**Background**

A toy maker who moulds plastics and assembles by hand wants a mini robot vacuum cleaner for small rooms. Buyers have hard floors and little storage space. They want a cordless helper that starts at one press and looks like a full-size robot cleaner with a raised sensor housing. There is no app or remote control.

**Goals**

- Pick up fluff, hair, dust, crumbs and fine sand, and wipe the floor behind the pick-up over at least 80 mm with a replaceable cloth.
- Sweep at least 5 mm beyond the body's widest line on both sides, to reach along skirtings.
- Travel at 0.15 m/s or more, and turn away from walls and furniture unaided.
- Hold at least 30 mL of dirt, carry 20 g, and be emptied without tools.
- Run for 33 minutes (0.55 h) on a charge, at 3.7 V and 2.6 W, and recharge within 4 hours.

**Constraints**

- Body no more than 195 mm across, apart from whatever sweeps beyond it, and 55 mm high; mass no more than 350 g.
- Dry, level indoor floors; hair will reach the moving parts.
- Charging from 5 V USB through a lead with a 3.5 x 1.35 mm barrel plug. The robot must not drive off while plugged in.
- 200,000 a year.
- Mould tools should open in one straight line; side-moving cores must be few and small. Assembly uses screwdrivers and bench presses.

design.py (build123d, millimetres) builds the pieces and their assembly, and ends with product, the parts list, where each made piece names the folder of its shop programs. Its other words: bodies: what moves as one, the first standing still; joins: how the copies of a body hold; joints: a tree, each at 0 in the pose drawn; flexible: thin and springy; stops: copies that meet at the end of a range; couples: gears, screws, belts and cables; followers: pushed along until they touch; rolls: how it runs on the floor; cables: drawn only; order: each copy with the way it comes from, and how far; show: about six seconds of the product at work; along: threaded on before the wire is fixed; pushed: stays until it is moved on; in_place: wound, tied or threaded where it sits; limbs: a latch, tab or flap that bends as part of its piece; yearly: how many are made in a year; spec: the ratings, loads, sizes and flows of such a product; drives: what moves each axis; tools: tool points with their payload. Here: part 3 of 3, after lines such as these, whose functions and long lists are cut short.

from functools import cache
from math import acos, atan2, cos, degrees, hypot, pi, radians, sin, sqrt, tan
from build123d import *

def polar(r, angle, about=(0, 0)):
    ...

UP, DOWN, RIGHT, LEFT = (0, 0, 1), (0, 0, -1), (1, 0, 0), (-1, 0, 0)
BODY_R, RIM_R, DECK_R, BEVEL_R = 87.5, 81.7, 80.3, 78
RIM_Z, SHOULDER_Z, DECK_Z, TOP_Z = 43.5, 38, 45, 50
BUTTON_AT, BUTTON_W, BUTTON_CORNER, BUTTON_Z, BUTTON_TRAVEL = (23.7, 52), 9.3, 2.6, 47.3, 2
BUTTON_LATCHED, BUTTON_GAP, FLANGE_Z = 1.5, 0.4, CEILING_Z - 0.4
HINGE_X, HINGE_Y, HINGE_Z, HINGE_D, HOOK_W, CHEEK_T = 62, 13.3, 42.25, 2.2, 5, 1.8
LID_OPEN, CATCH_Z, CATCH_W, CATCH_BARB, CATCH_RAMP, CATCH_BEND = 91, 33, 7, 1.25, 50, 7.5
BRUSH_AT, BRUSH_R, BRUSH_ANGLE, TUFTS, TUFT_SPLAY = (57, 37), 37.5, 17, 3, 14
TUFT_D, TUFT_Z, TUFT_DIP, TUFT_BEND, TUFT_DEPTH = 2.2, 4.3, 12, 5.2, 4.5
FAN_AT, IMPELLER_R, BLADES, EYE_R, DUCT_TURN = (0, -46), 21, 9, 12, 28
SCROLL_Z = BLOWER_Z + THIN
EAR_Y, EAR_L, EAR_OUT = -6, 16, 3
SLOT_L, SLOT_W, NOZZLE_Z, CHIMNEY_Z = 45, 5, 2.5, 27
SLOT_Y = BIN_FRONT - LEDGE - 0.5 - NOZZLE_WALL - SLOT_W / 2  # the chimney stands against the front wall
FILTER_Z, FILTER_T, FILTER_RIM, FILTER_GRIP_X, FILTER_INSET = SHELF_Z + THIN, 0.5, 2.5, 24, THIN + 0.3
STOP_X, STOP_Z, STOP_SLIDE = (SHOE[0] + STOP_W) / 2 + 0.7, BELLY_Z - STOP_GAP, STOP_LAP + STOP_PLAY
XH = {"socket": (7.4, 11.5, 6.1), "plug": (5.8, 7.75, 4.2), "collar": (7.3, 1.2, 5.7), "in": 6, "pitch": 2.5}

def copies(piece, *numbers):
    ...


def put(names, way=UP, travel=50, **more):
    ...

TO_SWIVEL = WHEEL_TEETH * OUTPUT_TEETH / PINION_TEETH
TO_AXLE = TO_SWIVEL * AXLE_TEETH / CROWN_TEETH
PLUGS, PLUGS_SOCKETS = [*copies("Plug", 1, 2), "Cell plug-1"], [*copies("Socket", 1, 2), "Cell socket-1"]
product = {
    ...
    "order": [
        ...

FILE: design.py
        {"group": "gearbox", "steps": [
            put("Gearbox case-1"), put("Carrier-1", DOWN), put("@upright", DOWN), put("@layshaft"), put("Output gear-1"), put("@drive motor"),
            put("Gearbox cover-1"), put(copies("Cover screw", 1, 2, 3, 4)), put("Take-off gear-1"), put("Reversing gear-1"), put("Gear pin-1"),
            put("@axle", DOWN), put("Carrier cap-1", DOWN), put(copies("Cap screw", 1, 2), DOWN)]},
        *({"group": f"idler {n}", "steps": [put(f"Free wheel-{n}"), put(f"Tyre-{n + 2}", RIGHT), put(f"Idler pin-{n}", RIGHT)]} for n in (1, 2)),
        {"group": "blower", "steps": [put("Blower floor-1"), put(["Fan motor-1", "Fan motor shaft-1"], DOWN), put(copies("Motor screw", 1, 2)), put("Impeller-1")]},
        {"group": "board", "steps": [put("Board-1"), put(["Switch-1", "Switch stem-1"]), put(["Charging jack-1", *PLUGS_SOCKETS])]},
        {"group": "shell", "steps": [put("Upper shell-1"), put("Turret-1"), put(copies("Turret screw", 1, 2), DOWN)]},
        {"group": "filter", "steps": [put("Filter frame-1"), put("Filter-1", DOWN)]},
        {"group": "dust box", "steps": [put("Dust box-1"), put("@filter"), put("Dust cover-1")]},
        *({"group": f"brush {n + 1}", "steps": [
            put(f"Brush hub-{n + 1}"),
            *(put(f"Tuft-{n * TUFTS + k + 1}", [*polar(cos(radians(TUFT_DIP)), angle + 360 * k / TUFTS), -sin(radians(TUFT_DIP))], 10) for k in range(TUFTS))]}
          for n, angle in enumerate((BRUSH_ANGLE, 180 - BRUSH_ANGLE))),
        put("Base-1"), put("@idler 1", DOWN), put("@idler 2", DOWN),
        put("Scraper lip-1"), {"put": ["Lip clamp-1"], "path": [[0, -STOP_SLIDE, 0], [0, 0, 40]]}, put(copies("Clamp screw", 1, 2, 3)),
        put("@gearbox"), put(copies("Gearbox screw", 1, 2, 3)),
        put("@blower"), put("Scroll-1"), put(copies("Blower screw", 1, 2, 3)), put("Gasket-1"),
        put("Cell pad-1"), put("Cell-1"), put("@board"), put(copies("Board screw", 1, 2)),
        {"put": PLUGS, "path": [[0, -XH["in"] - 0.5, 0], [0, 0, 20]]},
        put(copies("Spindle", 1, 2), DOWN), put(copies("Brush pulley", 1, 2)), put(copies("Pulley screw", 1, 2)),
        {"put": copies("Belt", 1, 2), "in_place": "wound"},  # endless rings, stretched over the pulleys' flanges
        put("Button-1"), put("@shell"), put(copies("Case screw", 1, 2, 3, 4, 5, 6), DOWN),
        put("@dust box"), put("Lid-1", UP, 30, turn={"at": [0, HINGE_Y, HINGE_Z], "axis": LEFT, "angle": 90}),
        put("@brush 1", DOWN), put("@brush 2", DOWN), put("Hook tape-1", DOWN), put("Mop-1", DOWN),
    ],
    "show": [
        {"move": {"button": BUTTON_TRAVEL}, "seconds": 0.3},
        {"move": {"button": BUTTON_LATCHED, "worm": 900 * TO_AXLE, "fan": 3600}, "seconds": 1.5, "steady": True},
        {"move": {"swivel": 360, "worm": 900 * TO_AXLE + 360 * TO_SWIVEL, "fan": 5760}, "seconds": 0.9, "steady": True},
        {"move": {"button": BUTTON_TRAVEL, "worm": 1620 * TO_AXLE + 360 * TO_SWIVEL, "fan": 8640}, "seconds": 1.2, "steady": True},
        {"move": {"button": 0}, "seconds": 0.2},
        {"move": {"catch": CATCH_BEND}, "seconds": 0.2},
        {"move": {"lid": LID_OPEN}, "seconds": 0.9},
        {"move": {"dust box": 45}, "seconds": 1},
    ],
    "spec": {"size": [None, 2 * BODY_R, TOP_Z], "grams": 310, "volts": 3.7, "watts": 2.6, "run_hours": 0.55,
             "flows": [  # from the nozzle to the filter's mesh, and from behind the mesh through the blower to the outlet
                 {"of": "air", "in": [0, SLOT_Y, NOZZLE_Z + 1], "out": [EYE_R, EAR_Y, FILTER_Z - 3], "bore": 5},
                 {"of": "air", "in": [EYE_R, EAR_Y, FILTER_Z + 3], "out": [0, 1 - BODY_R, SCROLL_Z + 3], "bore": 2}]},
}
